Subject: tray for 2.5 inch drives in our 3.5 inch bays

Our storage servers have hot-swap bays for 3.5 inch drives, and customers now want 2.5 inch drives in them. We need a converter drive tray for one 2.5 inch drive (SFF-8201, 7 to 15 mm high). Both tray and drive must be changed without tools, the tray from the aisle with the server running. We need 200,000 a year at about 6 dollars each.

The backplane stays. Its connector sits where SFF-8323 has it for a 3.5 inch drive, and the drive's must come within 0.5 mm of that. It takes up to 100 N to mate or part, over 3.5 mm. A technician should need no more than 30 N by hand, or 15 N with one finger. Two status lamps, 2.8 mm behind the drive's connector end, 52.7 right of the middle and 13.2 and 18.6 above its base, must be seen at the front.

The bay, from the same datums: walls 53.2 each side of the middle, each with a groove at the foot, 1.5 high, out to 54.2. The right wall steps back to 55.5 above 9.4 mm, and at all heights beyond 164 mm from the connector end. The left wall has a window to push against, 158.8 to 165.6 from the connector end, 2.5 to 10.5 up and 4 deep. Trays stack directly at a pitch of 26.7. The door closes 200 mm from the connector end.

The tray must be earthed before the connector mates, and no open seam between stacked fronts may be longer than 15 mm. The drive gives off 9 W; our fans draw air in from the front, and it may warm by 15 K. Empty mass is 250 g at most. Plastic mouldings: UL 94 V-0, or V-2 below 2 g.

The designer's answer:

**A small drive at a large drive's connector**

The backplane fixes where the drive goes. A 2.5 inch drive is 69.85 wide and a 3.5 inch one 101.6, so a drive in the middle of the bay would have its connector 15.9 mm off. A circuit board with two connectors could bridge that, but it would take a large share of 6 dollars. I put the drive against the tray's right wall, with its base at the large drive's level. It then plugs straight into the backplane, and the tray has no electronics.

That leaves a free strip about 32 mm wide at the left and some height above the drive. A bracket fills both. Its deck lies 15.3 above the drive's base, just clear of a 15 mm drive, and a raised channel at the left reaches 23.7. A tab at x = 101 stops the 100.45 long drive from going too far forward.

**Holding the drive without a screwdriver**

The drive has M3 side holes 14 and 90.6 mm from its connector end. Two fixed pins in the right wall enter one side, and two pins on a sprung retainer enter the other. The pins are 2.2 thick and 2.9 long, with noses rounded at 1 mm so that they find a hole they meet off centre.

The retainer's fulcrum decides how well it holds. Hinged on its rod, 10.5 mm beside the drive, a spring of 155 N mm would hold 2 × 155 / 10.5 = 29.5 N on the middle of the drive. I let it rock on the deck instead, 3 mm beside the drive, and the same spring holds 2 × 155 / 3.05 = 102 N, taken at the drive's side. The rod only guides slots in the retainer's ears and stops them at both ends.

The retainer turns 22 degrees, which draws the pins back 4.8 mm. The finger tab lies about 19 mm from the fulcrum, so it starts to move at 155 / 19 = 8 N and needs about 11 N at the end.

**100 N at the connector, 30 N at the hand**

A plain pull handle would ask for the full 100 N, so there has to be a lever working against the bay's window. One that folds up or down has only the tray's 26 mm of height; with a heel arm of 10.7 mm that gives 2.4:1, or 41 N. A lever lying across the front on an upright pin has 72.7 mm. Its heel works at 10.7 to 13.5 mm, so the ratio is 5.4 to 6.8 and the tip needs at most 100 / 5.4 = 19 N.

Held halfway along, the lever would need about 37 N. Two fins behind its bar therefore leave no room for a finger near the pivot. The outer fin ends 41 mm from it, so two fingers, each at least 14 wide, pull at 55 mm or more, where 100 × 13.5 / 55 = 24.5 N leaves room for friction. Four grooves in the front, centred 66 mm from the pivot, show where to press the lever shut.

Opening the lever draws the tray out by about 4 mm. At 50 degrees the heel meets a rib in the bezel, and the lever becomes the handle. Closed, it lies in the bezel's front, and the heel stays in the window and locks the tray.

At 30 N on the tip the heel can take about 200 N. The lever is therefore PC, its heel is solid, and its root blends in with radii of 4 and 10. I estimate 42 MPa there against about 60 for PC, still to be tested.

A button at the lever's end hooks over its tongue by 1.4 mm. Turned 12 degrees, the hook moves 2.3 mm and lets go, and a torsion spring swings the lever out far enough for a finger to get behind it.

**Earth and the seam between trays**

The frame is 0.61 stainless sheet. Four tongues lanced from its side walls stand 0.45 proud of the plastic rails and rub on the bay's walls long before the connector meets. They are rooted 19.3 mm behind their crowns to stay elastic: pressed flush they see 3 × 193,000 × 0.61 × 0.45 / (2 × 19.3²) = 213 MPa, which is about the limit of plain 304.

At the front, the frame's top and bottom plates wrap the bezel. A strip of 11 fingers in 0.1 hard stainless stands 1.0 below the bottom plate. At a pitch of 26.7 the gap to the tray below is 0.6, so the fingers are pressed 0.4. The longest open piece of seam is at the right end, 12.8 mm.

**Light and air past the drive**

Two clear pipes lie in a channel in the right rail, where the bay's wall steps back. They run from the lamps to two round windows in the bezel. Lamps on the tray would need a board and contacts.

Carrying off 9 W at 15 K takes 0.5 l/s of air. The bezel has 30 vents, about 700 mm² in all, so the air passes them at 0.7 m/s and goes on through slots in the frame's front wall.

**What the volume and the price ask of the pieces**

At 200,000 a year, progressive dies and injection moulds pay. Frame, finger strip, bracket and retainer are stamped; each keeps one sheet thickness. Only pieces that spring or are handled are stainless. The bracket is pre-galvanised steel, which is cheaper, and its screws run in collars extruded from the sheet, without nuts.

The bracket is 0.76 thick. Its deck, channel and outer wall cover about 11,700 mm², or 70 g. At 1.5 mm they would weigh 138 g and take the tray past 250 g.

Rails, bezel and button are moulded in PC-ABS V0. The bezel's vents lie along the pull, and slides form its sides. The light pipes come from a polished mould, with bends of 10 mm inside radius.

Pins and rod are cold headed. One pin blank serves all four places: its 1.3 tail drops into a 1.4 hole and is riveted.

Pivot pins, E-clip, four M3 countersunk screws and two tapping screws are bought in standard sizes.

**Putting it together**

1. Rivet the pins into frame and retainer, and spot weld the finger strip to the frame.
2. Hook the left rail under its wall and swing it on. Push the light pipes into the right rail, hook that through the wall and slide it back.
3. Fit button, lever and their springs in the bezel. The pivot pins go up into blind seats.
4. Slide the bezel between the frame's plates, which shuts the pins in, and drive its three screws while the frame is still empty.
5. Hang the retainer in the bracket with its spring, push the rod through and clip it.
6. Lower the bracket 19 mm behind its place and slide it forward, so that a hook on its deck takes the right wall. Drive its three screws.

**Check against the brief**

- Tool-free change of drive and tray: met, by finger tab, button and lever.
- Connector within 0.5 mm: to be tested with a gauge drive. Sideways, 0.1 in the tray and 0.2 in the bay add up to 0.3. Height and the drive's tolerances have still to be added up.
- Hand force: met with two fingers, at most 24.5 N beside the fins and about 19 N at the lever's tip for 100 N, before friction, which is still to be worked out. One finger alone, with its limit of 15 N, isn't enough. Missed if the lever is pressed shut halfway along, where it needs about 37 N: the grooves show the right place but can't enforce it. This stays open: the bar needs a guard out to 45 mm from the pivot, or we must ask the buyer to agree to the marked place.
- Finger force: met at the retainer, 8 to 11 N of 15, before friction. About 3 to 5 N at the button isn't shown: its spring's coils and free length must be worked out.
- 3.5 mm of connector travel: met, about 4 mm.
- Lamps seen at the front: the path is there; brightness to be tested.
- Bay, window and pitch: met; the rails are 106 across in 106.4, the frame 26.1 high in 26.7, and the heel stands 160.4 to 165.5 along, 3.2 to 8.9 up and 2.8 deep in the window.
- Door at 200: met, 180.5.
- Earth before the connector: met; the tongues' 0.45 exceeds the 0.4 of play, and they enter the bay over 40 mm before the tray is home.
- Seam of 15 mm: met, 12.8.
- Air at 15 K: to be tested with the server's fans.
- 250 g: met, about 200 g.
- Flame rating: met. The black and red mouldings are V-0. The pipes weigh about 1.2 g each, so a clear V-2 grade of PC is enough for them.
- 6 dollars: not costed; quotes are needed before release. Direct plugging, the galvanised bracket and the common pin serve it.

Weak spots still open:

- Drives of 7 and 9.5 mm have no seat while they are fitted; a finger through the deck's window holds them level. They need a lower seat, which isn't in the model yet.
- A sideways push opens the retainer at 155 / 8.3 = 19 N with a 7 mm drive. We must ask the buyer what shocks it meets; above 19 N it needs a catch.
- The earth tongues have no reserve when pressed flush: the frame needs harder strip, or the tongues more length.
- If someone forces the lever with 30 N against a jammed connector, the two fixed pins can take about 200 / 2 = 100 N each, as the retainer has 0.25 of play lengthwise, and the bending in their riveted necks must be calculated and tested before release.

design.py (build123d, millimetres) builds the pieces and their assembly, and ends with product, the parts list, where each made piece names the folder of its shop programs. Its other words: bodies: what moves as one, the first standing still; joins: how the copies of a body hold; joints: a tree, each at 0 in the pose drawn; after: joints that move first; holds_by: the pair that keeps a setting, or hand, or load; lifted: off the floor for this move; flexible: thin and springy; stops: copies that meet at the end of a range; springs: their two ends; order: each copy with the way it comes from, and how far; show: about six seconds of the product at work; set: formed after fitting; part_of: the larger machine; yearly: how many are made in a year; spec: the ratings, loads, sizes and flows of such a product; turn: leaves its place by turning; aside: pushed off its place meanwhile; tools: tool points with their payload. Part 1 of 2:

FILE: design.py
"""Hot-swap tray that carries a 2.5 inch drive in a 3.5 inch bay.

x runs from the drive's connector end to the bezel, y from the left rail to the right, z up from the drive's base.
"""
from math import cos, dist, radians, sin, tan

from build123d import *


# Standard faces
BIG_WIDTH, SIDE_HOLES, SIDE_Z = 101.6, (28.5, 70.1, 130.1), 6.35  # SFF-8301, 3.5 inch drive
SMALL_WIDTH, SMALL_HEIGHT, PIN_X, PIN_Z = 69.85, 15, (14, 90.6), 3  # SFF-8201, 2.5 inch drive
SCREW_D, SCREW_HEAD, SCREW_SINK, SCREW_LENGTH = 3, 5.5, 6.3, 6  # ISO 7046 M3x6
SCREW_HOLE = 3.7
TAPPING_D, TAPPING_HEAD, TAPPING_LENGTH = 2.9, (5.5, 2.4), 9.5  # pan-head screw for plastics
CLIP_GROOVE, CLIP_D, CLIP_T, CLIP_GAP = 2.5, 6, 0.4, 2.15  # GB/T 896 E-clip 2.5, for a rod of 3

DRAFT = 0.6  # of moulded faces that are over 3 deep, and of the vents
SLOPE = tan(radians(DRAFT))

# Frame
T = 0.61
INNER = BIG_WIDTH / 2 + 0.1
OUTER = INNER + T
FRAME_REAR, FRAME_FRONT, FRAME_HEIGHT = 0.5, 150, 26.1
WALL_FOOT, WALL_TOP = 1.4, {-1: 18.4, 1: 19.8}  # by side: -1 left, 1 right
FLAP_X, CREASE_X, LIP_ANGLE = (151.5, 165), 167.6, 4
PLATE_CROWN, PLATE_R = 174.2, 260
AIR_SLOT, AIR_PITCH, AIR_FIRST = (16, 4), (20, 5.6), 4.6
EARTH_X, EARTH_Z, EARTH_WIDTH = (40.7, 110.5), {-1: 13.2, 1: SIDE_Z}, 3.4
EARTH_ROOT, EARTH_PROUD = 9.5, 0.45  # rooted far back under the rail and crowned low, to stay elastic in soft strip
KEY_WIDTH = 3.4
LOW_KEY_X, LOW_KEY_Z = {-1: (9, 53.5, 96, 138), 1: (23, 83, 144.5)}, 2.2
HIGH_KEY_X, HIGH_KEY_Z = (7.5, 59, 94.5, 137), 17.6
HOOK_X, HOOK_LENGTH, HOOK_Z, HOOK_SLIDE = (26, 79, 140.5), 4.5, (16.2, 17.3), 2
WALL_RIB_X, WALL_RIB_Z, WALL_RIB = ((36, 75), (89, 136.5)), 16.5, (0.8, 0.4)
BEZEL_SCREW, FRONT_SCREW_Y, FRONT_SCREW_Z = (156.2, 17.7), (-34.5, 12), 5
FLAP_Y = {-1: INNER - 0.3, 1: INNER}  # inner faces
BARB_X, BARB_Z = (160, 162.5), (4.2, 8.8)
COLLAR, RELIEF = 0.8, 0.8

# Earth fingers under the bezel
FINGER_T = 0.1
FINGERS, FINGER_PITCH, FINGER_WIDTH, FINGER_X = 11, 8.1, 4.4, (153.4, 166.2)
FINGER_ANGLE, FINGER_RADIUS, FINGER_SPAN = 18, 5.5, 11.8
SPINE_X = (FRAME_FRONT + T + 0.1, FINGER_X[0] - 0.2)

# Bracket
BT = 0.76
BRACKET_X, DECK, CHANNEL_TOP, STEP_Y = (4, 148.5), SMALL_HEIGHT + 0.3, 23.7, -23.6
WINDOW = [(14, -15.5), (97.8, -15.5), (97.8, 4.5), (92.8, 19.5), (92.8, 43.3), (14, 43.3)]
STOP_X, STOP_WINDOW = 101, (117, 8.3, 25.4)
EAR_X, EAR_Y = (70.5, 100), (-37.7, -26.4)
FLANGE_X = 104
TIE_X, TIE_Y, TIE_SLIDE = (6, 12.5, 17), 54.6, 19  # the deck's hook through the right wall: rear, throat and nose
BEAD = (1.6, 0.5)
DECK_BEADS = [((7.8, -13.5), (7.8, 47.2)), ((26, 46.5), (97, 46.5)), ((96.6, 28), (96.6, 42.2))]  # parted at the corner
WALL_BEAD = (37, 119, 18.3)
LABEL_AT, LABEL_SIZE, LABEL_CORNER, LABEL_T = (137, 14), (9.5, 41), 1, 0.1

# Retainer
RT = 0.76
ROD_X, ROD_Y, ROD_Z, ROD_D = (BRACKET_X[0], EAR_X[1] + BT), -29.5, 15.7, 3
ROD_HEAD, ROD_HOLE = (4.2, 2.2), ROD_D + 0.25
ROD_PLAY, ROD_END, ROD_POINT = 0.15, 1.5, 0.6
RETAINER_X = (BRACKET_X[0] + BT + 0.25, EAR_X[1] - 0.25)
RETAINER_FACE = INNER - SMALL_WIDTH - 0.25
RETAINER_TOP, RETAINER_EDGE = 13, -25.2
FULCRUM, RETAINER_SWING = (-22, DECK), 22  # it rocks on the deck, nearly over its pins, so that the drive's weight doesn't open it
TAB_X = (38.5, 64.5)  # the finger tab, and the notch in the deck
HANGER_LUG, HANGER_Z, HANGER_SLIDE = 2.5, (DECK + BT + 0.25, 18.4), 3
PIN_D, PIN_LENGTH, PIN_NOSE = 2.2, 2.9, 1
PIN_NECK, PIN_TAIL, PIN_POINT, PIN_HEAD, PIN_HOLE, PIN_POCKET = 1.3, 1.7, 0.15, 2.1, 1.4, 0.5

# Rails and light pipes
RAIL_FACE, RAIL_FLANGE, RAIL_LIP, CHANNEL_FACE = 53, 1.3, 0.8, 55
PIPE_Z, PIPE_SECTION, PIPE_RISE, LAMP_Y = (13.2, 18.6), (2.2, 2.4), 1.5, 50
PIPE_Y = OUTER + 0.1 + PIPE_SECTION[0] / 2
PIPE_RIB_X, PIPE_RIB = (35, 105), (13.6, 1.2)
PIPE_TIGHT = 0.04

# Bezel
BEZEL_REAR, BEZEL_RIGHT, BEZEL_Z = 149.3, 54.7, (0.55, 25.8)
BOW_CENTRE, BOW_R, HOLLOW_R, BOW_TURN = (65.5, -20), 115, 260, 10
FRONT_WALL, SLOT_Z, ROOM_Z, RECESS_Z = 2, (3.1, 10.1), (11.4, 23.9), (1.35, 24.75)
VENTS, VENT_FIRST, VENT_PITCH, VENT_SIZE, VENT_Z = 15, -47, 6.3, 5.1, (14.3, 21)
RECESS_Y, SIDE_OPENING = (-FLAP_Y[-1] - T - 0.2, OUTER + 0.4), (165.3, 20.2)

# Lever and button
PIVOT, BUTTON_PIVOT = (163, -42.5), (162, 30.6)
DOWEL_D, DOWEL_LENGTH, DOWEL_Z, DOWEL_TIGHT = 3, 12, 0.95, 0.02  # ISO 2338
LEVER_Z = SLOT_Z[0] + 0.05, SLOT_Z[1]  # the slot's draft gives the play
LEVER_BACK, LEVER_END, LEVER_TIP, LEVER_SWING = 170.3, -43, (176.5, 30.2), 50
GRIP_FINS, FIN_WIDTH, GRIP_GROOVES = (-12.25, -2.25), 1.5, (18, 21, 24, 27)  # in y; the fins keep fingers 41 from the pivot
HUB_R, HUB_BACK = 8.5, 5
GUSSET_TOE, GUSSET_RADII = (LEVER_BACK, PIVOT[1] + 22), (4, 10)  # radii at the hub and at the bar
HEEL = (161, 165.5, -56)  # stands in the bay wall's window, from x = 158.8 to 165.6
HEEL_FLANK = ((PIVOT[0] - HUB_BACK, PIVOT[1]), (HEEL[0], HEEL[2]))
CATCH_X, CATCH_DEPTH, BUTTON_SWING, BUTTON_TAIL = 173.2, 1.4, 12, 159
OVERTRAVEL = 0.4  # degrees that the lever goes past shut, so that the hook always drops in
COIL_X, COIL_Y, COIL_Z, COIL_D, COIL_WIRE = (155, 166.5), 39.3, 5.7, 3.6, 0.45  # button spring

# Torsion springs: wire, coil radius, degrees wound, pitch, first leg, last leg
LEVER_SPRING, LEVER_SPRING_Z = (0.5, 2.1, 1582, 0.58, 8.5, 8), 7.2
RETAINER_SPRING, RETAINER_SPRING_X, RETAINER_SPRING_TURN = (1.4, 2.7, 4712, 1.5, 13.9, 8.6), 19.5, 28


def polar(centre, radius, angle):
    return centre[0] + radius * cos(radians(angle)), centre[1] + radius * sin(radians(angle))


def turned(point, pivot, angle):
    return tuple(Vector(point).sub(pivot).rotate(Axis.Z, angle).add(pivot))[:2]


def side_plane(y):
    """Sketches on it are in x and z; its normal is -y."""
    return Plane.XZ.offset(-y)


def span(u0, u1, v0, v1, radius=0, mode=Mode.ADD):
    """A rectangle between two pairs of coordinates, in the open sketch."""
    with Locations(((u0 + u1) / 2, (v0 + v1) / 2)):
        size = abs(u1 - u0), abs(v1 - v0)
        RectangleRounded(*size, radius, mode=mode) if radius else Rectangle(*size, mode=mode)


def outline(points, radii=(), mode=Mode.ADD):
    """A polygon with a radius at each corner, in the open sketch."""
    with BuildSketch() as shape:
        Polygon(*points, align=None)
        for point, radius in zip(points, radii):
            if radius:
                fillet(shape.vertices().sort_by_distance((*point, 0))[0], radius)
    face = shape.face()
    add(face if face.normal_at().Z > 0 else -face, mode=mode)


def strip(middle, thickness, radii=None):
    """The section of a strip that is bent about its middle line; radii are the inside ones, one thickness if left out."""
    points = [Vector(p) for p in middle]
    ways = [(b - a).normalized() for a, b in zip(points, points[1:])]
    with BuildSketch() as section:
        with BuildLine():
            sides = [[way.cross(Vector(0, 0, half)) for way in ways] for half in (thickness / 2, -thickness / 2)]
            for side in sides:
                here = points[0] + side[0]
                for i, radius in enumerate(radii or [thickness] * (len(ways) - 1)):
                    setback = (radius + thickness / 2) * tan(radians(ways[i].get_angle(ways[i + 1])) / 2)
                    flat = Line(here, points[i + 1] - ways[i] * setback + side[i])
                    here = points[i + 1] + ways[i + 1] * setback + side[i + 1]
                    TangentArc(flat @ 1, here, tangent=ways[i])
                Line(here, points[-1] + side[-1])
            for end in (0, -1):
                Line(*[points[end] + side[end] for side in sides])
        make_face()
    return section.sketch


def bent_strip(axis, start, end, middle, thickness, radii=None, corner=0, mode=Mode.ADD):
    """A bent strip from start to end along an axis, in the open part; corner rounds the two corners of its far end."""
    plane = {"x": Plane.YZ.offset(start), "y": side_plane(end), "z": Plane.XY.offset(start)}[axis]
    with BuildPart() as bent:
        extrude(plane * strip(middle, thickness, radii), end - start, dir=plane.z_dir)
        if corner:
            tips = [plane.from_local_coords((*middle[-1], along)) for along in (0, end - start)]
            fillet([bent.edges().sort_by_distance(tip)[0] for tip in tips], corner)
    add(bent.part, mode=mode)


def tongue(root, middle, width, cut, thickness):
    """A spring tongue lanced from a stainless wall, in the open part. It runs along x of the plane root and stands out along its y."""
    half = width / 2 + 1.3 * thickness
    with BuildSketch() as slot:
        outline([(0, -half), (cut, -half), (cut, half), (0, half)], (0, half - 0.3, half - 0.3))
    extrude(root * (Plane.XZ * slot.sketch), thickness, both=True, mode=Mode.SUBTRACT)
    with BuildPart() as leaf:
        bent_strip("z", -width / 2, width / 2, middle, thickness, corner=width / 2 - 0.2)
    add(root * leaf.part)


def tapped_collar(face, thickness):
    """An extruded M3 collar standing on the plane face, in the open part."""
    with Locations(face):
        Cylinder((SCREW_D + thickness) / 2, COLLAR, align=(Align.CENTER, Align.CENTER, Align.MIN))
        Cylinder(SCREW_D / 2, 4, mode=Mode.SUBTRACT)


def bead(face, start, end, width, height, thickness):
    """A stiffening bead pressed out of the plane face of a sheet, in the open part."""
    run = Vector(end) - Vector(start)
    for drop, mode in ((0, Mode.ADD), (thickness, Mode.SUBTRACT)):
        with BuildSketch() as foot:
            with Locations(Vector(start) + run / 2):
                SlotOverall(run.length + 2 * height, width + 2 * height, rotation=90 * (run.X == 0))
        extrude(face.offset(-drop) * foot.sketch, height, taper=45, mode=mode)


def plate_outline(band, play=0):
    """The plan of the frame's top and bottom plates: the band, ending in an arc."""
    with BuildSketch() as plan:
        with Locations(Pos(PLATE_CROWN - PLATE_R, 0) * Rot(0, 0, 180)):
            Circle(PLATE_R + play)
        outline(band, mode=Mode.INTERSECT)
        fillet(plan.vertices().sort_by(Axis.X)[-2:], 1.2)
    return plan.sketch


def air_slots():
    """The ends and the height of each slot in the front wall; the two lower rows stop short of the screws."""
    for row in range(4):
        for i in range(5 - row % 2):
            y = (i - 2 + row % 2 / 2) * AIR_PITCH[0]
            left, right = y - AIR_SLOT[0] / 2, y + AIR_SLOT[0] / 2
            for screw in FRONT_SCREW_Y if row < 2 else ():
                left, right = (max(left, screw + 5), right) if screw < y else (left, min(right, screw - 5))
            yield left, right, AIR_FIRST + row * AIR_PITCH[1]


def make_frame():
    wall, flat = FRAME_FRONT - T / 2, INNER - T
    low, high, crown = T / 2, FRAME_HEIGHT - T / 2, RAIL_FACE + EARTH_PROUD - OUTER + 0.05
    with BuildPart() as frame:
        # front wall, with the top and bottom plates that wrap the bezel
        bent_strip("y", -OUTER, OUTER, [polar((CREASE_X, low), 8, LIP_ANGLE), (CREASE_X, low), (wall, low),
                                        (wall, high), (CREASE_X, high), polar((CREASE_X, high), 8, -LIP_ANGLE)], T)
        with BuildSketch():
            add(plate_outline(wedge(0.3 - OUTER, OUTER - 0.3, FRAME_FRONT - 1, 0)))
            for side in (-1, 1):
                span(140, FLAP_X[1] + RELIEF, side * (FLAP_Y[side] - T), side * 60, mode=Mode.SUBTRACT)
        extrude(amount=FRAME_HEIGHT, mode=Mode.INTERSECT)
        with BuildSketch(Plane.YZ.offset(wall)):
            for left, right, z in air_slots():
                with Locations(((left + right) / 2, z)):
                    SlotOverall(right - left, AIR_SLOT[1])
            with Locations(*[(y, FRONT_SCREW_Z) for y in FRONT_SCREW_Y]):
                Circle(1.7)
        extrude(amount=T, both=True, mode=Mode.SUBTRACT)
        with BuildSketch():
            with Locations((sum(FINGER_X) / 2, 0)), GridLocations(0, FINGER_PITCH, 1, FINGERS):
                RectangleRounded(FINGER_X[1] - FINGER_X[0], FINGER_WIDTH + 0.6, 0.3)
        extrude(amount=T, mode=Mode.SUBTRACT)

        # flaps: the left one takes the bezel's screw, the lower right one its barb
        for side, z, end in ((-1, high, 13), (1, high, 22.5), (1, low, 11.3)):
            y = side * (FLAP_Y[side] + T / 2)
            bent_strip("x", *FLAP_X, [(side * (flat - 1), z), (y, z), (y, end)], T, corner=1)
        tapped_collar(Plane((BEZEL_SCREW[0], -FLAP_Y[-1], BEZEL_SCREW[1]), z_dir=(0, 1, 0)), T)
        with BuildSketch(side_plane(OUTER)):
            span(*BARB_X, *BARB_Z, 0.3)
        extrude(amount=T, mode=Mode.SUBTRACT)

        # side walls
        for side, top in WALL_TOP.items():
            y, knee = side * (INNER + T / 2), FRAME_FRONT - 2
            bent_strip("z", WALL_FOOT, top, [(knee, y), (wall, y), (wall, side * (flat - 1))], T)
            with BuildSketch(side_plane(y)):
                outline([(FRAME_REAR, WALL_FOOT), (knee, WALL_FOOT), (knee, top), (FRAME_REAR, top)], (2, 0, 0, 1))
                with Locations(*[(x, SIDE_Z) for x in SIDE_HOLES]):
                    Circle(SCREW_HOLE / 2, mode=Mode.SUBTRACT)
                with Locations(*[(x, z - way * 0.7) for x, z, way in rail_keys(side)]):
                    RectangleRounded(KEY_WIDTH + 2 * RELIEF, 4, 0.3, mode=Mode.SUBTRACT)
                if side > 0:
                    for x in PIN_X:
                        span(x - 3.5, x + 3.5, 0.3, 5, 1)
                    with Locations(*[(x, PIN_Z) for x in PIN_X]):
                        Circle(PIN_HOLE / 2, mode=Mode.SUBTRACT)
                    for x in HOOK_X:
                        span(x - 0.1, x + HOOK_LENGTH + HOOK_SLIDE + 0.2, HOOK_Z[0] - 0.6, HOOK_Z[1] + 0.9, 0.3, Mode.SUBTRACT)
                    # the slot for the deck's hook runs out at the rear, so that the bracket slides in
                    under, over, end = DECK - 0.1, DECK + BT + 0.1, TIE_X[1] + 0.4
                    outline([(0, under - 0.7), (2.5, under), (end, under), (end, over), (2.5, over), (0, over + 0.7)],
                            (0, 0, 0.3, 0.3), Mode.SUBTRACT)
            extrude(amount=T / 2, both=True)
            for x in EARTH_X:
                root = Plane((x - EARTH_ROOT, y, EARTH_Z[side]), x_dir=(1, 0, 0), z_dir=(0, 0, side))
                leaf = [(0, 0), *[(EARTH_ROOT + along, out) for along, out in ((0.8, 0), (9.8, crown), (12.2, crown - 1.2))]]
                tongue(root, leaf, EARTH_WIDTH, EARTH_ROOT + 13.6, T)
            for x, z, way in rail_keys(side):
                bent_strip("x", x - KEY_WIDTH / 2, x + KEY_WIDTH / 2, [(y, z + way * 1.5), (y, z), (side * (RAIL_FACE - 0.15), z)], T)
        for start, end in WALL_RIB_X:
            bead(Plane((0, OUTER, WALL_RIB_Z), x_dir=(1, 0, 0), z_dir=(0, 1, 0)), (start, 0), (end, 0), *WALL_RIB, T)
    return frame.part


def rail_keys(side):
    """The tabs bent out of a side wall's edges into its rail: x, z, and the way along z to their roots."""
    return [(x, LOW_KEY_Z, 1) for x in LOW_KEY_X[side]] + [(x, HIGH_KEY_Z, -1) for x in HIGH_KEY_X if side < 0]


def make_finger_strip():
    z, middle = T + FINGER_T / 2, sum(FINGER_X) / 2
    arch = [(SPINE_X[1], z), (middle - FINGER_SPAN / 2, z), (middle, z - FINGER_SPAN / 2 * tan(radians(FINGER_ANGLE))),
            (middle + FINGER_SPAN / 2, z), (FINGER_X[1] + 1.1, z)]
    with BuildPart() as finger:
        bent_strip("y", -FINGER_WIDTH / 2, FINGER_WIDTH / 2, arch, FINGER_T, (1, FINGER_RADIUS, 1), corner=0.4)
    with BuildPart() as comb:
        with BuildSketch(Plane.XY.offset(T)):
            span(*SPINE_X, -INNER + 2, INNER - 2, 0.3)
        extrude(amount=FINGER_T)
        with GridLocations(0, FINGER_PITCH, 1, FINGERS):
            add(finger.part)
    return comb.part


def make_bracket():
    rear, front = BRACKET_X
    half, deck, top, step = BIG_WIDTH / 2, DECK + BT / 2, CHANNEL_TOP - BT / 2, STEP_Y - BT / 2
    wall, relief = half - BT / 2, 2 * BT + 0.4
    with BuildPart() as bracket:
        bent_strip("x", rear, front, [(-wall, DECK), (-wall, top), (step, top), (step, deck), (half - 3, deck)], BT)
        with BuildSketch(Plane.XY.offset(DECK)):
            # the deck's right edge, with a hook that reaches round the frame's wall beside the rear drive pin
            back, throat, nose = TIE_X
            inside, outside = half - 0.2, OUTER + 0.1
            outline([(rear, 45), (FLANGE_X - 1, 45), (FLANGE_X - 1, half), (nose + 2, half), (nose, inside), (throat, inside), (throat, outside),
                     (nose - 2, outside), (nose, outside + 0.6), (nose, TIE_Y), (back, TIE_Y), (back, half), (rear, half)],
                    (0, 0, 0, 0, 0, 0.4, 0.4, 0, 0.4, 0.8, 0.8, 0.4, 1))
            # notches pass the right rail's hooks as the bracket goes in
            for x in HOOK_X[:2]:
                span(x + TIE_SLIDE - HOOK_SLIDE - 0.4, x + TIE_SLIDE + HOOK_LENGTH + 1, half - 1.3, 60, 0.4, Mode.SUBTRACT)
        extrude(amount=BT)

        # legs that take the screws, at the 3.5 inch drive's side holes
        with BuildSketch(side_plane(-wall)):
            outline([(rear, 0.4), (35, 0.4), (35, DECK - 0.5), (121, DECK - 0.5), (121, 0.4), (front, 0.4), (front, DECK), (rear, DECK)],
                    (1.5, 3, 5, 5, 3, 1.5, 0, 0))
        extrude(amount=BT / 2, both=True)
        bent_strip("x", FLANGE_X, front, [(half - 4, deck), (wall, deck), (wall, 10)], BT, corner=1.5)
        with BuildSketch(side_plane(wall)):
            outline([(121, 1.5), (front, 1.5), (front, 12), (121, 12)], (3, 1.5))
        extrude(amount=BT / 2, both=True)
        for x, side in bracket_screws():
            tapped_collar(Plane((x, side * (half - BT), SIDE_Z), z_dir=(0, -side, 0)), BT)

        # windows in the deck, and the drive's front stop
        with BuildSketch(Plane.XY.offset(DECK)):
            (left, right), edge = TAB_X, WINDOW[0][1]
            outline([WINDOW[0], (left, edge), (left, STEP_Y - BT), (right, STEP_Y - BT), (right, edge), *WINDOW[1:]], (3, 2.5, 0, 0, 2.5, 4, 6, 6, 4, 3))
            span(STOP_X - BT - 0.4, *STOP_WINDOW, 0.4)
        extrude(amount=relief, mode=Mode.SUBTRACT)
        bent_strip("y", STOP_WINDOW[1] + 1, STOP_WINDOW[2] - 1, [(STOP_X - 3, deck), (STOP_X + BT / 2, deck), (STOP_X + BT / 2, 2.2)], BT, corner=2.5)

        # the retainer's hanger comes in through the foot of the step
        with BuildSketch(side_plane(STEP_Y + BT)):
            span(left - HANGER_LUG - 0.5, right + HANGER_LUG + 0.5, DECK - 1, HANGER_Z[1] + 0.3, 0.4)
        extrude(amount=2 * BT, mode=Mode.SUBTRACT)

        # three ears under the channel carry the rod
        with BuildSketch(Plane.XY.offset(CHANNEL_TOP)):
            span(EAR_X[0] - BT - 0.4, EAR_X[1] + relief, EAR_Y[0] - 1, STEP_Y + 1, 0.4)
            span(rear - 1, rear + relief, 2 * BT - half + 0.1, STEP_Y - 2 * BT - 0.1, 0.4)
        extrude(amount=-relief, mode=Mode.SUBTRACT)
        for x, way, ys in ((rear + BT / 2, 1, (2.7 - half, EAR_Y[1])), (EAR_X[0] + BT / 2, -1, EAR_Y), (EAR_X[1] + BT / 2, 1, EAR_Y)):
            bent_strip("y", *ys, [(x + way * 3, top), (x, top), (x, ROD_Z - 4.3)], BT, corner=2)
        with BuildSketch(Plane.YZ):
            with Locations((ROD_Y, ROD_Z)):
                Circle(ROD_HOLE / 2)
        extrude(amount=front, mode=Mode.SUBTRACT)

        for start, end in DECK_BEADS:
            bead(Plane.XY.offset(DECK + BT), start, end, *BEAD, BT)
        bead(Plane((0, BT - half, WALL_BEAD[2]), x_dir=(1, 0, 0), z_dir=(0, 1, 0)), (WALL_BEAD[0], 0), (WALL_BEAD[1], 0), *BEAD, BT)
    return bracket.part


def bracket_screws():
    return [(SIDE_HOLES[0], -1), (SIDE_HOLES[2], -1), (SIDE_HOLES[2], 1)]

def make_retainer():
    rear, front = RETAINER_X[0] + 2 * RT, RETAINER_X[1] - 2 * RT
    wall, plate, flange, back, knee = RETAINER_FACE - RT / 2, RT / 2, RETAINER_TOP - RT / 2, ROD_Y - 2, (-33.6, RT / 2)
    shoulder, pad = RETAINER_FACE - 1.8, polar(knee, 8.5, 150)
    inboard, outboard, crest = ROD_Y + 3.6, ROD_Y - 3.7, ROD_Z + 3.5
    shut, opened = (Vector(turned((ROD_Y, ROD_Z), FULCRUM, angle)) for angle in (0, RETAINER_SWING))
    with BuildPart() as retainer:
        bent_strip("x", rear, front, [(back, plate), (wall, plate), (wall, 10.4)], RT)
        for ends in ((rear, TAB_X[0] - 0.5), (TAB_X[1] + 0.5, front)):
            bent_strip("x", *ends, [(wall, 10), (wall, flange), (RETAINER_EDGE, flange)], RT, corner=1)
        # notches in the flanges for the spring's leg, the hanger's lugs and the bracket's middle ear
        with BuildSketch(Plane.XY.offset(RETAINER_TOP)):
            for ends in ((RETAINER_SPRING_X - 0.9, RETAINER_SPRING_X + 0.9), (TAB_X[0] - HANGER_LUG - 1, EAR_X[0] + BT + 0.5)):
                span(*ends, RETAINER_EDGE - 1, STEP_Y + 0.6, 0.4)
        extrude(amount=-RT, mode=Mode.SUBTRACT)
        # the hanger fills the deck's notch; its two lugs lie on the deck and take the drive's weight
        joggle = [(wall, 10), (wall, 11.4), (FULCRUM[0], 11.4 + wall - FULCRUM[0]), (FULCRUM[0], HANGER_Z[1])]
        bent_strip("x", TAB_X[0] + 0.5, TAB_X[1] - 0.5, joggle, RT)
        with BuildSketch(side_plane(FULCRUM[0])):
            span(TAB_X[0] - HANGER_LUG, TAB_X[1] + HANGER_LUG, *HANGER_Z, 0.4)
        extrude(amount=RT / 2, both=True)
        # finger tab
        bent_strip("x", TAB_X[0] - 4.5, TAB_X[1] + 4.5, [(back, plate), knee, polar(knee, 4.5, 150)], RT, corner=2)
        bent_strip("x", *TAB_X, [polar(knee, 3, 150), pad, polar(pad, 3, 235)], RT, corner=0.8)
        # ears: the shoulder rocks on the deck, and the rod guides the slot and stops it at both ends
        for x, way in ((RETAINER_X[0] + RT / 2, 1), (RETAINER_X[1] - RT / 2, -1)):
            bent_strip("y", back, shoulder, [(x + way * 2, plate), (x, plate), (x, 4)], RT)
            with BuildSketch(Plane.YZ.offset(x)):
                outline([(back, 4), (shoulder, 4), (shoulder, DECK), FULCRUM, (inboard, DECK - 1.7), (inboard, crest), (outboard, crest), (outboard, 10), (back, 6)],
                        (0, 0, 0.4, 1, 0.4, 3, 3, 3, 2))
                with Locations((shut + opened) / 2):
                    SlotOverall(dist(shut, opened) + ROD_D, ROD_HOLE, rotation=Vector(1, 0).get_signed_angle(shut - opened, Vector(0, 0, 1)), mode=Mode.SUBTRACT)
            extrude(amount=RT / 2, both=True)
        # pin holes, each over a relief in the bend
        with BuildSketch(side_plane(RETAINER_FACE)):
            with Locations(*[(x, PIN_Z) for x in PIN_X]):
                Circle(PIN_HOLE / 2)
        extrude(amount=RT, mode=Mode.SUBTRACT)
        with BuildSketch():
            for x in PIN_X:
                span(x - 3.6, x + 3.6, RETAINER_FACE - 2.6, RETAINER_FACE + 3, 1.2)
        extrude(amount=2 * RT, mode=Mode.SUBTRACT)
        # tongues stand 0.1 into the drive's side, and press it against the far wall
        for x, way in ((TAB_X[0] - 2, -1), (TAB_X[1] + 2, 1)):
            tongue(Plane((x, wall, 6.3), x_dir=(way, 0, 0), z_dir=(0, 0, way)), [(0, 0), (1, 0), (12.6, 0.35)], 3.2, 13.7, RT)
    return retainer.part


def make_drive_pin(sheet=T):
    """Origin on the sheet's face, pointing into the drive's M3 side hole.

    Riveting swells the tail into the sheet's hole and heads it behind; without a sheet it is the blank of all four pins."""
    neck, head = (PIN_HOLE if sheet else PIN_NECK) / 2, PIN_HEAD / 2
    if sheet:
        end = -sheet - (PIN_TAIL * PIN_NECK**2 - sheet * PIN_HOLE**2) / PIN_HEAD**2
        tail = [(neck, -sheet), (head, -sheet), (head, end), (0, end)]
    else:
        tail = [(neck, PIN_POINT - PIN_TAIL), (neck - PIN_POINT, -PIN_TAIL), (0, -PIN_TAIL)]
    with BuildPart() as pin:
        with BuildSketch(Plane.XZ):
            outline([(0, PIN_LENGTH), (PIN_D / 2, PIN_LENGTH), (PIN_D / 2, 0), (neck, 0), *tail], (0, PIN_NOSE))
        revolve(axis=Axis.Z)
    return pin.part


def make_retainer_pin():
    return make_drive_pin(RT)


def rod_groove():
    """The two walls of the clip's groove, along the rod from its head."""
    near = ROD_X[0] - ROD_X[1] - ROD_PLAY
    return near - CLIP_T - 0.1, near


def make_rod():
    """Origin under the head."""
    (across, height), (far, near), r = ROD_HEAD, rod_groove(), ROD_D / 2
    end = far - ROD_END
    with BuildPart() as rod:
        with BuildSketch(Plane.XZ):
            outline([(0, height), (across / 2, height), (across / 2, 0), (r, 0), (r, end + ROD_POINT), (r - ROD_POINT, end), (0, end)], (0, 0.4))
            span(CLIP_GROOVE / 2, ROD_D, far, near, mode=Mode.SUBTRACT)
        revolve(axis=Axis.Z)
    return rod.part


def make_clip():
    with BuildPart() as clip:
        with BuildSketch():
            Circle(CLIP_D / 2)
            Circle(CLIP_GROOVE / 2, mode=Mode.SUBTRACT)
            span(0, CLIP_D, -CLIP_GAP / 2, CLIP_GAP / 2, mode=Mode.SUBTRACT)
        extrude(amount=CLIP_T)
    return clip.part


def spring_tips(wire, radius, wound, pitch, first, last):
    return Vector(radius, -first, 0), Vector(*polar(polar((0, 0), radius, wound), last, wound + 90), pitch * wound / 360)


def torsion_spring(wire, radius, wound, pitch, first, last):
    """A right-hand coil up z from the x axis, with a straight leg at each end."""
    start, end = spring_tips(wire, radius, wound, pitch, first, last)
    with BuildPart() as spring:
        with BuildLine() as path:
            coil = Helix(pitch, pitch * wound / 360, radius)
            Line(start, coil @ 0)
            Line(coil @ 1, end)
        with BuildSketch(Plane(start, z_dir=(0, 1, 0))):
            Circle(wire / 2)
        sweep(path=path.wire())
    return spring.part


def make_lever_spring():
    return torsion_spring(*LEVER_SPRING)


def make_retainer_spring():
    return torsion_spring(*RETAINER_SPRING)


def make_button_spring():
    with BuildPart() as spring:
        with BuildSketch():
            Circle(COIL_D / 2)
            Circle(COIL_D / 2 - COIL_WIRE, mode=Mode.SUBTRACT)
        extrude(amount=COIL_X[1] - COIL_X[0])
    return spring.part


def rail_openings(side):
    """The windows through a rail's web, in x and z: earth springs and the frame's keys."""
    with BuildSketch() as openings:
        for x in EARTH_X:
            span(x - HOOK_SLIDE, x + 13.2, EARTH_Z[side] - 2.4, EARTH_Z[side] + 2.4, 2.2)
        for x, z, way in rail_keys(side):
            rear, front = x - KEY_WIDTH / 2 - 0.2, x + KEY_WIDTH / 2 + 0.2
            if way < 0:
                span(rear, front, z - 0.85, z + 0.45)
            else:
                span(*((rear, front + 4) if side < 0 else (rear - HOOK_SLIDE, front)), RAIL_FLANGE, z + 1.15)
    return openings.sketch


def screw_seats(places):
    """Countersunk holes at (x, side, z) in the tray's side faces, in the open part."""
    with Locations(*[Plane((x, side * RAIL_FACE, z), z_dir=(0, side, 0)) for x, side, z in places]):
        CounterSinkHole(SCREW_HOLE / 2, SCREW_SINK / 2, 1.9, 90)


def rail_barbs():
    return [x + KEY_WIDTH / 2 + 1 for x in LOW_KEY_X[-1][1:3]]


def heel_sweep():
    """The room that the lever's heel takes behind the left rail's toe."""
    with BuildPart() as room:
        with BuildSketch(Plane.XY.offset(SLOT_Z[0] - 0.3)):
            with Locations(PIVOT):
                Circle(PIVOT[1] - HEEL[2] + 0.3)
        extrude(amount=10)
    return room.part


def make_left_rail():
    top, front, toe = WALL_TOP[-1] + 0.1, BEZEL_REAR - 0.2, 153.5
    with BuildPart() as rail:
        with BuildSketch(side_plane(-OUTER)):
            outline([(-1, 1), (3.5, 1), (3.5, 0), (toe, 0), (toe, SLOT_Z[1] - 0.1), (front, SLOT_Z[1] - 0.1), (front, top + 1.1),
                     (5, top + 1.1), (3.5, top), (-1, top)], (3, 0, 0, 1, 0, 0, 0.8, 0, 0, 1.5))
        extrude(amount=RAIL_FACE - OUTER)
        # flanges over the frame's edges, and the lip that runs in the bay's guide
        with BuildSketch(side_plane(-INNER)):
            span(5, front - 0.8, top, top + 1.1)
            span(3.5, toe, 0, RAIL_FLANGE)
        extrude(amount=T)
        with BuildSketch():
            outline([(3.5, -RAIL_FACE), (6.5, -RAIL_FACE - RAIL_LIP), (toe, -RAIL_FACE - RAIL_LIP), (toe, -RAIL_FACE)], (0, 2, 0.6))
        extrude(amount=RAIL_FLANGE)
        extrude(side_plane(-OUTER) * rail_openings(-1), 3, mode=Mode.SUBTRACT)
        screw_seats([(x, -1, SIDE_Z) for x in SIDE_HOLES])
        add(heel_sweep(), mode=Mode.SUBTRACT)
        # barbs hook under the frame's lower edge, and the rail is swung up onto the keys
        for x in rail_barbs():
            with BuildSketch(Plane.YZ.offset(x)):
                Polygon((-INNER, 0), (1.4 - INNER, 0), (1.4 - INNER, RAIL_FLANGE - 0.2), (0.4 - INNER, WALL_FOOT + 0.4),
                        (0.05 - INNER, WALL_FOOT + 0.4), (0.05 - INNER, RAIL_FLANGE), (-INNER, RAIL_FLANGE), align=None)
            extrude(amount=3)
    return rail.part


def pipe_channel():
    """The room for the light pipes in the right rail, in x and z."""
    with BuildSketch() as room:
        span(-5, BEZEL_REAR, 10.8, WALL_TOP[1] + 0.1)
    return room.sketch


def hook_slits():
    """The slits through the right rail that undercut its hooks; their floors lead the noses in."""
    with BuildPart() as slits:
        with BuildSketch(side_plane(INNER - 0.6)):
            for x in HOOK_X:
                span(x - 7, x, *HOOK_Z)
        extrude(amount=6, dir=(0, 1, 0), taper=-DRAFT)
        with BuildSketch():
            for x in HOOK_X:
                outline([(x - HOOK_SLIDE, INNER - 0.6), (x + 1, INNER - 0.6), (x + 1, INNER - 0.05), (x - HOOK_SLIDE + 1, INNER - 0.05)])
        extrude(amount=30, mode=Mode.SUBTRACT)
    return slits.part


def make_right_rail():
    top, rear, front, toe = WALL_TOP[1] + 0.1, 3, 147, 158.5
    with BuildPart() as rail:
        with BuildSketch(side_plane(OUTER)):
            outline([(rear, 0), (toe, 0), (toe, 10.8), (rear, 10.8)], (0, 2, 0.5))
        extrude(amount=OUTER - RAIL_FACE)
        with BuildSketch(side_plane(OUTER)):
            outline([(rear, 9.6), (front, 9.6), (front, top + 1.1), (rear + 2, top + 1.1), (rear, top + 0.5)])
        extrude(amount=CHANNEL_FACE - OUTER, dir=(0, 1, 0), taper=DRAFT)
        extrude(side_plane(OUTER) * pipe_channel(), -PIPE_SECTION[0] - 0.2, mode=Mode.SUBTRACT)
        with BuildSketch(side_plane(INNER)):
            span(rear + 2, front, top, top + 1.1)
            span(rear, front - 1, 0, RAIL_FLANGE)
            for x in PIN_X:
                span(x - 3.7 - HOOK_SLIDE, x + 3.7, 0, RAIL_FLANGE, mode=Mode.SUBTRACT)
        extrude(amount=-T)
        with BuildSketch():
            outline([(rear, RAIL_FACE), (toe - 2, RAIL_FACE), (toe - 2, RAIL_FACE + RAIL_LIP), (rear + 3, RAIL_FACE + RAIL_LIP)], (0, 0, 0.6, 2))
        extrude(amount=RAIL_FLANGE)
        # pockets clear the drive pins' rivet heads
        with BuildSketch(side_plane(OUTER)):
            for x in PIN_X:
                span(x - 1.5 - HOOK_SLIDE, x + 1.5, PIN_Z - 1.5, PIN_Z + 1.5, 1.4)
        extrude(amount=-PIN_POCKET, mode=Mode.SUBTRACT)
        # windows, and slits for the deck's hook and the pipes' ribs
        with BuildSketch(side_plane(OUTER)):
            add(rail_openings(1))
            span(0, TIE_X[2] + 0.5, DECK - 0.2, DECK + BT + 0.2)
            with Locations(*[(x, z) for x in PIPE_RIB_X for z in PIPE_Z]):
                Rectangle(*PIPE_RIB)
        extrude(amount=-4, mode=Mode.SUBTRACT)
        screw_seats([(x, 1, SIDE_Z) for x in SIDE_HOLES])
        # hooks go through the frame and slide back behind it
        with BuildSketch(side_plane(CHANNEL_FACE - 1)):
            for x in HOOK_X:
                span(x - HOOK_SLIDE + 0.1, x + HOOK_LENGTH, *HOOK_Z)
        extrude(amount=CHANNEL_FACE - INNER + 0.1, taper=DRAFT)
        add(hook_slits(), mode=Mode.SUBTRACT)
    return rail.part


def pipe_plan():
    """The light pipe's middle line in plan: along the rail, then in to the lamp window."""
    return [(1, PIPE_Y), (152, PIPE_Y), (161, LAMP_Y), (172.5, LAMP_Y)]


def make_light_pipe():
    wide, high = PIPE_SECTION
    (rear, _), *_, (front, _) = pipe_plan()
    with BuildPart() as pipe:
        bent_strip("z", -5, 5, pipe_plan(), wide, (10, 10))
        bent_strip("y", 45, 60, [(rear, 0), (162, 0), (170, PIPE_RISE), (front, PIPE_RISE)], high, (10, 10), mode=Mode.INTERSECT)
        for x, y, z, d, length in ((rear, PIPE_Y, 0, wide - 0.1, -2.8), (front, LAMP_Y, PIPE_RISE, 2.9, 2.2)):
            with BuildSketch(Plane.YZ.offset(x)):
                with Locations((y, z)):
                    Circle(d / 2)
            extrude(amount=length)
        chamfer(pipe.edges().sort_by(Axis.X)[-1], 0.4)
        # ribs are a push fit in the rail's slits
        with BuildSketch(side_plane(PIPE_Y + wide / 2)):
            with Locations(*[(x, 0) for x in PIPE_RIB_X]):
                Rectangle(*(size + PIPE_TIGHT for size in PIPE_RIB))
        extrude(amount=-1)
        chamfer(pipe.edges().group_by(Axis.Y)[-1], 0.2)
    return pipe.part


def bow(inset):
    """All that lies behind the bezel's S-shaped front less inset, in plan."""
    hollow = polar(BOW_CENTRE, BOW_R + HOLLOW_R, BOW_TURN)
    with BuildSketch() as plan:
        with BuildLine():
            crest = ThreePointArc([polar(BOW_CENTRE, BOW_R - inset, angle) for angle in (-22, 0, BOW_TURN)])
            dip = CenterArc(hollow, HOLLOW_R + inset, 180 + BOW_TURN, -14)
            Polyline(dip @ 1, (140, (dip @ 1).Y), (140, (crest @ 0).Y), crest @ 0)
        make_face()
    return plan.sketch


def wedge(u0, u1, rear, narrows=1):
    """Corners of a band from u0 to u1 at x = rear that narrows (or widens, -1) toward the front by the draft."""
    lean = narrows * SLOPE * (185 - rear)
    return [(rear, u0), (185, u0 + lean), (185, u1 - lean), (rear, u1)]


def bezel_room(left, right, low, high, inset, corners):
    """A drafted body behind the bezel's front: its outside, or the room within."""
    with BuildPart() as room:
        with BuildSketch() as plan:
            add(bow(inset))
            outline(wedge(left, right, BEZEL_REAR), mode=Mode.INTERSECT)
            for y, radius in zip((left, right), corners):
                fillet(plan.vertices().sort_by_distance((175, y, 0))[0], radius)
        extrude(amount=30)
        with BuildSketch(Plane.XZ):
            outline(wedge(low, high, BEZEL_REAR))
        extrude(amount=60, both=True, mode=Mode.INTERSECT)
    return room.part


def bezel_hollow():
    """What is open to the rear: the room behind the vents, the recesses for the frame's plates, the screws' pilot holes and the lamps' funnels."""
    with BuildPart() as hollow:
        extrude(plate_outline(wedge(*RECESS_Y, BEZEL_REAR), 0.15), 30)
        with BuildSketch(Plane.XZ):
            outline(wedge(*RECESS_Z, BEZEL_REAR, -1))
            span(140, FLAP_X[1] + 0.6, ROOM_Z[0] + 2, 30, mode=Mode.SUBTRACT)
            span(140, FRAME_FRONT, 0, 30, mode=Mode.SUBTRACT)
        extrude(amount=60, both=True, mode=Mode.SUBTRACT)
        add(bezel_room(RECESS_Y[0], BEZEL_RIGHT - 2, *ROOM_Z, FRONT_WALL, (2.4, 0.3)))
        with BuildSketch(Plane.YZ.offset(FRAME_FRONT)):
            with Locations(*[(y, FRONT_SCREW_Z) for y in FRONT_SCREW_Y]):
                Circle(1.2)
        extrude(amount=TAPPING_LENGTH, taper=DRAFT)
        # funnels lead the light pipes into their windows
        with BuildSketch(Plane.YZ.offset(pipe_plan()[-1][0])):
            with Locations(*[(LAMP_Y, z + PIPE_RISE) for z in PIPE_Z]):
                Circle(2.2)
        extrude(amount=1.2, taper=30)
    return hollow.part


def side_opening():
    """The opening in the bezel's right side, for the light pipes and the frame's flap."""
    with BuildPart() as opening:
        with BuildSketch(side_plane(INNER - 0.1)):
            span(BEZEL_REAR, SIDE_OPENING[0], -5, SIDE_OPENING[1])
        extrude(amount=5, dir=(0, 1, 0), taper=-DRAFT)
        with BuildSketch():
            span(BEZEL_REAR, SIDE_OPENING[0], BEZEL_RIGHT - 0.8, INNER + 4.9)
        extrude(amount=30)
    return opening.part


def heel_notch():
    """The notch in the bezel's floor for the left rail's toe."""
    with BuildPart() as notch:
        with BuildSketch():
            span(BEZEL_REAR, 162.7, -60, T - INNER)
        extrude(amount=SLOT_Z[0] + 1)
    return notch.part


def pin_holes():
    with BuildPart() as holes:
        with BuildSketch(Plane.XY.offset(DOWEL_Z + DOWEL_LENGTH + 0.1)):
            with Locations(PIVOT, BUTTON_PIVOT):
                Circle((DOWEL_D - DOWEL_TIGHT) / 2)
        extrude(amount=-20)
    return holes.part


def make_bezel():
    def rib_end(x, y, width=1.5):
        return (x, y - width / 2), (x, y + width / 2)

    # ribs across the lever's slot, by their two front corners: stops, spring seats and the right wall
    root, tip = map(Vector, HEEL_FLANK)
    seat = PIVOT[0] - LEVER_SPRING[1] - LEVER_SPRING[0] / 2
    ribs = [[turned(root + (tip - root) * share, PIVOT, -LEVER_SWING) for share in (0.88, 0.58)],
            *[[turned(corner, PIVOT, OVERTRAVEL) for corner in rib_end(LEVER_BACK, y)] for y in (-7, FRONT_SCREW_Y[1], 19)],
            [turned(corner, BUTTON_PIVOT, BUTTON_SWING) for corner in rib_end(COIL_X[1] - 2, COIL_Y + 3.4)],
            rib_end(seat, FRONT_SCREW_Y[0]), rib_end(BUTTON_TAIL, 24),
            rib_end(COIL_X[0], COIL_Y, 3.2), rib_end(SIDE_OPENING[0], INNER - 0.3, 2.6)]
    with BuildPart() as slot:
        with BuildSketch(Plane.XZ):
            outline(wedge(*SLOT_Z, BEZEL_REAR, -1))
        extrude(amount=60, both=True)
        with BuildSketch():
            for left, right in ribs:
                lean = SLOPE * (left[0] - BEZEL_REAR)
                outline([(BEZEL_REAR, left[1] - lean), left, right, (BEZEL_REAR, right[1] + lean)])
            span(SIDE_OPENING[0], SIDE_OPENING[0] + 2, INNER - 1.6, 60)
        extrude(amount=30, mode=Mode.SUBTRACT)
        # bosses for the two screws that take the lever's pull
        with BuildSketch(Plane.YZ.offset(BEZEL_REAR)):
            with Locations(*[(y, FRONT_SCREW_Z) for y in FRONT_SCREW_Y]):
                Circle(TAPPING_D + 0.1)
        extrude(amount=seat - BEZEL_REAR, taper=DRAFT, mode=Mode.SUBTRACT)
    with BuildPart() as bezel:
        add(bezel_room(-RAIL_FACE - 0.07, BEZEL_RIGHT, *BEZEL_Z, 0, (4, 1)))
        add(bezel_hollow(), mode=Mode.SUBTRACT)
        add(slot.part, mode=Mode.SUBTRACT)
        add([side_opening(), heel_notch()], mode=Mode.SUBTRACT)

        # two rows of vents, and the lamp windows
        with BuildSketch(Plane.YZ.offset(BOW_CENTRE[0] + BOW_R)):
            with Locations(*[(VENT_FIRST + i * VENT_PITCH, z) for i in range(VENTS) for z in VENT_Z]):
                RectangleRounded(VENT_SIZE, VENT_SIZE, 1.2)
        extrude(amount=-11, taper=DRAFT, mode=Mode.SUBTRACT)
        with BuildSketch(Plane.YZ.offset(185)):
            with Locations(*[(LAMP_Y, z + PIPE_RISE) for z in PIPE_Z]):
                Circle(1.6)
        extrude(amount=-14, mode=Mode.SUBTRACT)
        screw_seats([(BEZEL_SCREW[0], -1, BEZEL_SCREW[1])])
        with BuildSketch(Plane.XY.offset(BARB_Z[1] - 0.3)):
            Polygon((BARB_X[0] + 0.2, INNER - 0.1), (BARB_X[1] - 0.1, INNER - 0.1), (BARB_X[1] - 0.1, OUTER - 0.1), (BARB_X[1] - 0.6, OUTER - 0.1), align=None)
        extrude(amount=-2.4)

        # peg in the button's spring, and blind seats for the two pins
        with BuildSketch(Plane.YZ.offset(COIL_X[0])):
            with Locations((COIL_Y, COIL_Z)):
                Circle(COIL_D / 2 - COIL_WIRE - 0.15)
        extrude(amount=2.5, taper=3)
        for x, y in (PIVOT, BUTTON_PIVOT):
            with BuildPart():
                with BuildSketch(Plane.YZ.offset(x - DOWEL_D)):
                    span(y - 2.7, y + 2.7, ROOM_Z[0] - 0.5, DOWEL_Z + DOWEL_LENGTH + 0.8)
                extrude(amount=20, taper=-DRAFT)
                extrude(bow(FRONT_WALL - 0.1), 30, mode=Mode.INTERSECT)
        add(pin_holes(), mode=Mode.SUBTRACT)
    return bezel.part


def lever_plan(inset):
    """All behind the lever's front less inset, in plan: it follows the bezel's bow and flares toward the button."""
    with BuildSketch() as plan:
        with BuildLine():
            crest = ThreePointArc([polar(BOW_CENTRE, BOW_R - 0.2 - inset, angle) for angle in (-16, 0, BOW_TURN)])
            flare = TangentArc(crest @ 1, (LEVER_TIP[0] - inset, LEVER_TIP[1]), tangent=crest % 1)
            Polyline(flare @ 1, (LEVER_BACK, LEVER_TIP[1]), (LEVER_BACK, (crest @ 0).Y), crest @ 0)
        make_face()
    return plan.sketch

def label_fields():
    """Two shallow fields in the lever's front, for the bay's number, and the grooves that show where to press."""
    with BuildPart() as fields:
        with BuildSketch(Plane.YZ.offset(LEVER_BACK)):
            span(LEVER_END + 3.5, -13.8, LEVER_Z[0] + 0.9, LEVER_Z[1] - 0.9, 0.4)
            span(-13.2, 15.7, LEVER_Z[0] + 0.9, LEVER_Z[1] - 0.9, 0.4)
            for y in GRIP_GROOVES:
                span(y, y + 1.2, LEVER_Z[0] - 1, LEVER_Z[1] + 1)
        extrude(amount=30)
        extrude(lever_plan(0.35), 12, mode=Mode.SUBTRACT)
    return fields.part


def lever_cores():
    # cored out from below
    foot, high = Plane.XY.offset(LEVER_Z[0]), LEVER_Z[1] - LEVER_Z[0]
    with BuildPart() as cores:
        with BuildSketch(foot):
            for y0, y1 in [(LEVER_END + 3, -29)] + [(-28 + 9.5 * i, -19.5 + 9.5 * i) for i in range(6)]:
                span(LEVER_BACK + 2.3, 185, y0, y1)
            add(lever_plan(1.9), mode=Mode.INTERSECT)
        extrude(amount=high - 1.6, taper=DRAFT)
        with BuildSketch(foot):
            with Locations(PIVOT):
                SlotArc(CenterArc((0, 0), 5.3, -90, 135, mode=Mode.PRIVATE), 1.8)
            with Locations(polar(PIVOT, 13, 62)):
                SlotOverall(9, 2, rotation=75)
        extrude(amount=high - 2.6, taper=DRAFT)
    return cores.part


def spring_room():
    # the lever's spring lies in the hub's top: one leg swings free through the lever's whole swing, the other is held in a groove
    wire, radius, wound, pitch, _, last = LEVER_SPRING
    top, leg, pocket = Plane.XY.offset(LEVER_Z[1]), wound % 360 - 90, radius + wire + 0.1
    with BuildPart() as room:
        with BuildSketch(top):
            with Locations(PIVOT):
                Circle(pocket)
            outline([PIVOT, polar(PIVOT, pocket - 0.1, 180 + LEVER_SWING), polar(PIVOT, 8, 178), polar(PIVOT, 10, 135), polar(PIVOT, 8, 90)])
        extrude(amount=LEVER_SPRING_Z - wire / 2 - LEVER_Z[1], taper=DRAFT)
        with BuildSketch(top):
            with Locations(polar(polar(PIVOT, radius + wire / 2 - 0.5, leg - 90), last / 2, leg)):
                Rectangle(last + 1, 1, rotation=leg)
        extrude(amount=-1, taper=DRAFT)
    return room.part


def make_lever():
    tip, catch = LEVER_TIP[1], LEVER_TIP[1] + 0.4 + CATCH_DEPTH
    with BuildPart() as lever:
        with BuildSketch(Plane.XY.offset(LEVER_Z[0])) as plan:
            add(lever_plan(0))
            span(LEVER_BACK, 185, -60, LEVER_END, mode=Mode.SUBTRACT)
            with Locations(PIVOT):
                Circle(HUB_R)
                Rectangle(HUB_R, 3 * HUB_R, align=(Align.MAX, Align.CENTER), mode=Mode.SUBTRACT)
                Circle(HUB_BACK)
            # a gusset ties the hub to the bar, and blends into both
            outline([PIVOT, (LEVER_BACK, PIVOT[1]), GUSSET_TOE, (PIVOT[0], PIVOT[1] + HUB_R)])
            outline([*HEEL_FLANK, (HEEL[1], HEEL[2]), (HEEL[1], PIVOT[1])], (0, 0.8, 0.6))
            # the tongue, with a ramp that pushes the button aside
            outline([(LEVER_BACK, tip), (CATCH_X, tip), (CATCH_X, catch), (CATCH_X - 0.9, catch)])
            for corner, radius in (((180, LEVER_END), 3), ((PIVOT[0] + HUB_R, LEVER_END), 2), ((HEEL[1], PIVOT[1] - HUB_R), 2),
                                   ((PIVOT[0], PIVOT[1] + HUB_BACK), GUSSET_RADII[0]), (GUSSET_TOE, GUSSET_RADII[1])):
                fillet(plan.vertices().sort_by_distance((*corner, 0))[0], radius)
        extrude(amount=LEVER_Z[1] - LEVER_Z[0], taper=DRAFT)
        fillet([e for e in lever.edges().group_by(Axis.Z)[-1] if e.length > 25 and e.geom_type == GeomType.CIRCLE], 0.7)
        # fins behind the bar leave room for fingers only toward its end
        with BuildSketch(Plane.XY.offset(LEVER_Z[0])):
            with Locations(*[((PIVOT[0] + LEVER_BACK + 1.5) / 2, y) for y in GRIP_FINS]):
                SlotOverall(LEVER_BACK + 1.5 - PIVOT[0], FIN_WIDTH)
        extrude(amount=LEVER_Z[1] - LEVER_Z[0], taper=DRAFT)
        # the heel's top ramps down from the hub
        with BuildSketch(Plane.YZ.offset(PIVOT[0])):
            outline([(PIVOT[1] - HUB_R, LEVER_Z[1]), (-RAIL_FACE, LEVER_Z[1] - 1.2), (-60, LEVER_Z[1] - 1.2), (-60, LEVER_Z[1])])
        extrude(amount=HUB_R, both=True, mode=Mode.SUBTRACT)
        add([lever_cores(), label_fields(), spring_room()], mode=Mode.SUBTRACT)
        with Locations(PIVOT):
            Cylinder(DOWEL_D / 2 + 0.1, 30, mode=Mode.SUBTRACT)
    return lever.part


def button_cores():
    # the middle and the spring's seat are cored out from below
    foot, half = Plane.XY.offset(LEVER_Z[0]), COIL_D / 2 + 0.4
    with BuildPart() as cores:
        with BuildSketch(foot):
            outline([(164.7, 30.6), (167.8, 33.7), (175, 33.7), (177, 41.3), (COIL_X[1] + 1.4, 41.7), (COIL_X[1] + 1.4, 35.7), (164.7, 34.7)])
        extrude(amount=5.2, taper=DRAFT)
        with BuildSketch(foot):
            span(COIL_X[1] - 3, COIL_X[1], COIL_Y - half, COIL_Y + half)
        extrude(amount=COIL_Z + half - LEVER_Z[0], taper=DRAFT)
    return cores.part


def make_button():
    nose, hook, back = LEVER_TIP[1] + 0.4, CATCH_X + 0.05, COIL_X[1] - 2
    throat, right = nose + CATCH_DEPTH + 0.4, COIL_Y + 4
    with BuildPart() as button:
        with BuildSketch(Plane.XY.offset(LEVER_Z[0])) as plan:
            with BuildLine():
                wing = Polyline((180.3, 42.3), (175, right), (back, right), (back, 36), (BUTTON_TAIL, 34), (BUTTON_TAIL, 23), (161, 23),
                                (161, 27.6), (164, 27.6), (168.5, throat), (hook, throat), (hook, nose), (176.6, nose))
                RadiusArc(wing @ 1, wing @ 0, 28)
            make_face()
            for corner, radius in (((180.3, 42.3), 0.8), ((176.6, nose), 1), ((175, right), 4), ((BUTTON_TAIL, 34), 2)):
                fillet(plan.vertices().sort_by_distance((*corner, 0))[0], radius)
        extrude(amount=LEVER_Z[1] - LEVER_Z[0], taper=DRAFT)
        fillet(button.edges().group_by(Axis.Z)[-1].filter_by_position(Axis.X, 174, 185), 0.5)
        add(button_cores(), mode=Mode.SUBTRACT)
        with Locations(BUTTON_PIVOT):
            Cylinder(DOWEL_D / 2 + 0.1, 30, mode=Mode.SUBTRACT)
    return button.part


def make_label():
    with BuildPart() as label:
        with BuildSketch():
            RectangleRounded(*LABEL_SIZE, LABEL_CORNER)
        extrude(amount=LABEL_T)
    return label.part


def cross_recess(top):
    """A number 1 cross recess down from z = top, in the open part."""
    for plane in (Plane.XZ, Plane.YZ):
        with BuildSketch(plane) as wings:
            Polygon((-1.55, top), (-0.5, top - 1.7), (0.5, top - 1.7), (1.55, top), align=None)
        extrude(wings.sketch, 0.3, both=True, mode=Mode.SUBTRACT)


def make_screw():
    """Origin in the middle of the head's face."""
    head, shank, apex = SCREW_HEAD / 2, SCREW_D / 2, SCREW_SINK / 2
    with BuildPart() as screw:
        with BuildSketch(Plane.XZ):
            outline([(0, 0), (head, 0), (head, head - apex), (shank, shank - apex), (shank, 0.3 - SCREW_LENGTH),
                     (shank - 0.3, -SCREW_LENGTH), (0, -SCREW_LENGTH)])
        revolve(axis=Axis.Z)
        cross_recess(0)
    return screw.part


def make_front_screw():
    """Origin under the head."""
    (across, height), shank = TAPPING_HEAD, TAPPING_D / 2
    with BuildPart() as screw:
        with BuildSketch(Plane.XZ):
            outline([(0, height), (across / 2, height), (across / 2, 0), (shank, 0), (shank, 2.3 - TAPPING_LENGTH),
                     (0.3, -TAPPING_LENGTH), (0, -TAPPING_LENGTH)], (0, 1))
        revolve(axis=Axis.Z)
        cross_recess(height)
    return screw.part


def make_dowel():
    with BuildPart() as dowel:
        Cylinder(DOWEL_D / 2, DOWEL_LENGTH, align=(Align.CENTER, Align.CENTER, Align.MIN))
        chamfer(dowel.edges().filter_by(GeomType.CIRCLE), DOWEL_D / 10)
    return dowel.part


# The crowns of the earth fingers are the tray's lowest points.
LIFT = FINGER_SPAN / 2 * tan(radians(FINGER_ANGLE)) - (FINGER_RADIUS + FINGER_T / 2) * (1 / cos(radians(FINGER_ANGLE)) - 1) - T
TRAY = Pos(0, 0, LIFT)
LEVER_SPRING_PLACE = TRAY * Pos(*PIVOT, LEVER_SPRING_Z) * Rot(0, 0, 180)
RETAINER_SPRING_PLACE = TRAY * Plane.YZ.location * Pos(ROD_Y, ROD_Z, RETAINER_SPRING_X) * Rot(0, 0, RETAINER_SPRING_TURN)


def at(x, y, z):
    return [x, y, z + LIFT]


def facing(x, y, z, way):
    return Plane(at(x, y, z), z_dir=way).location
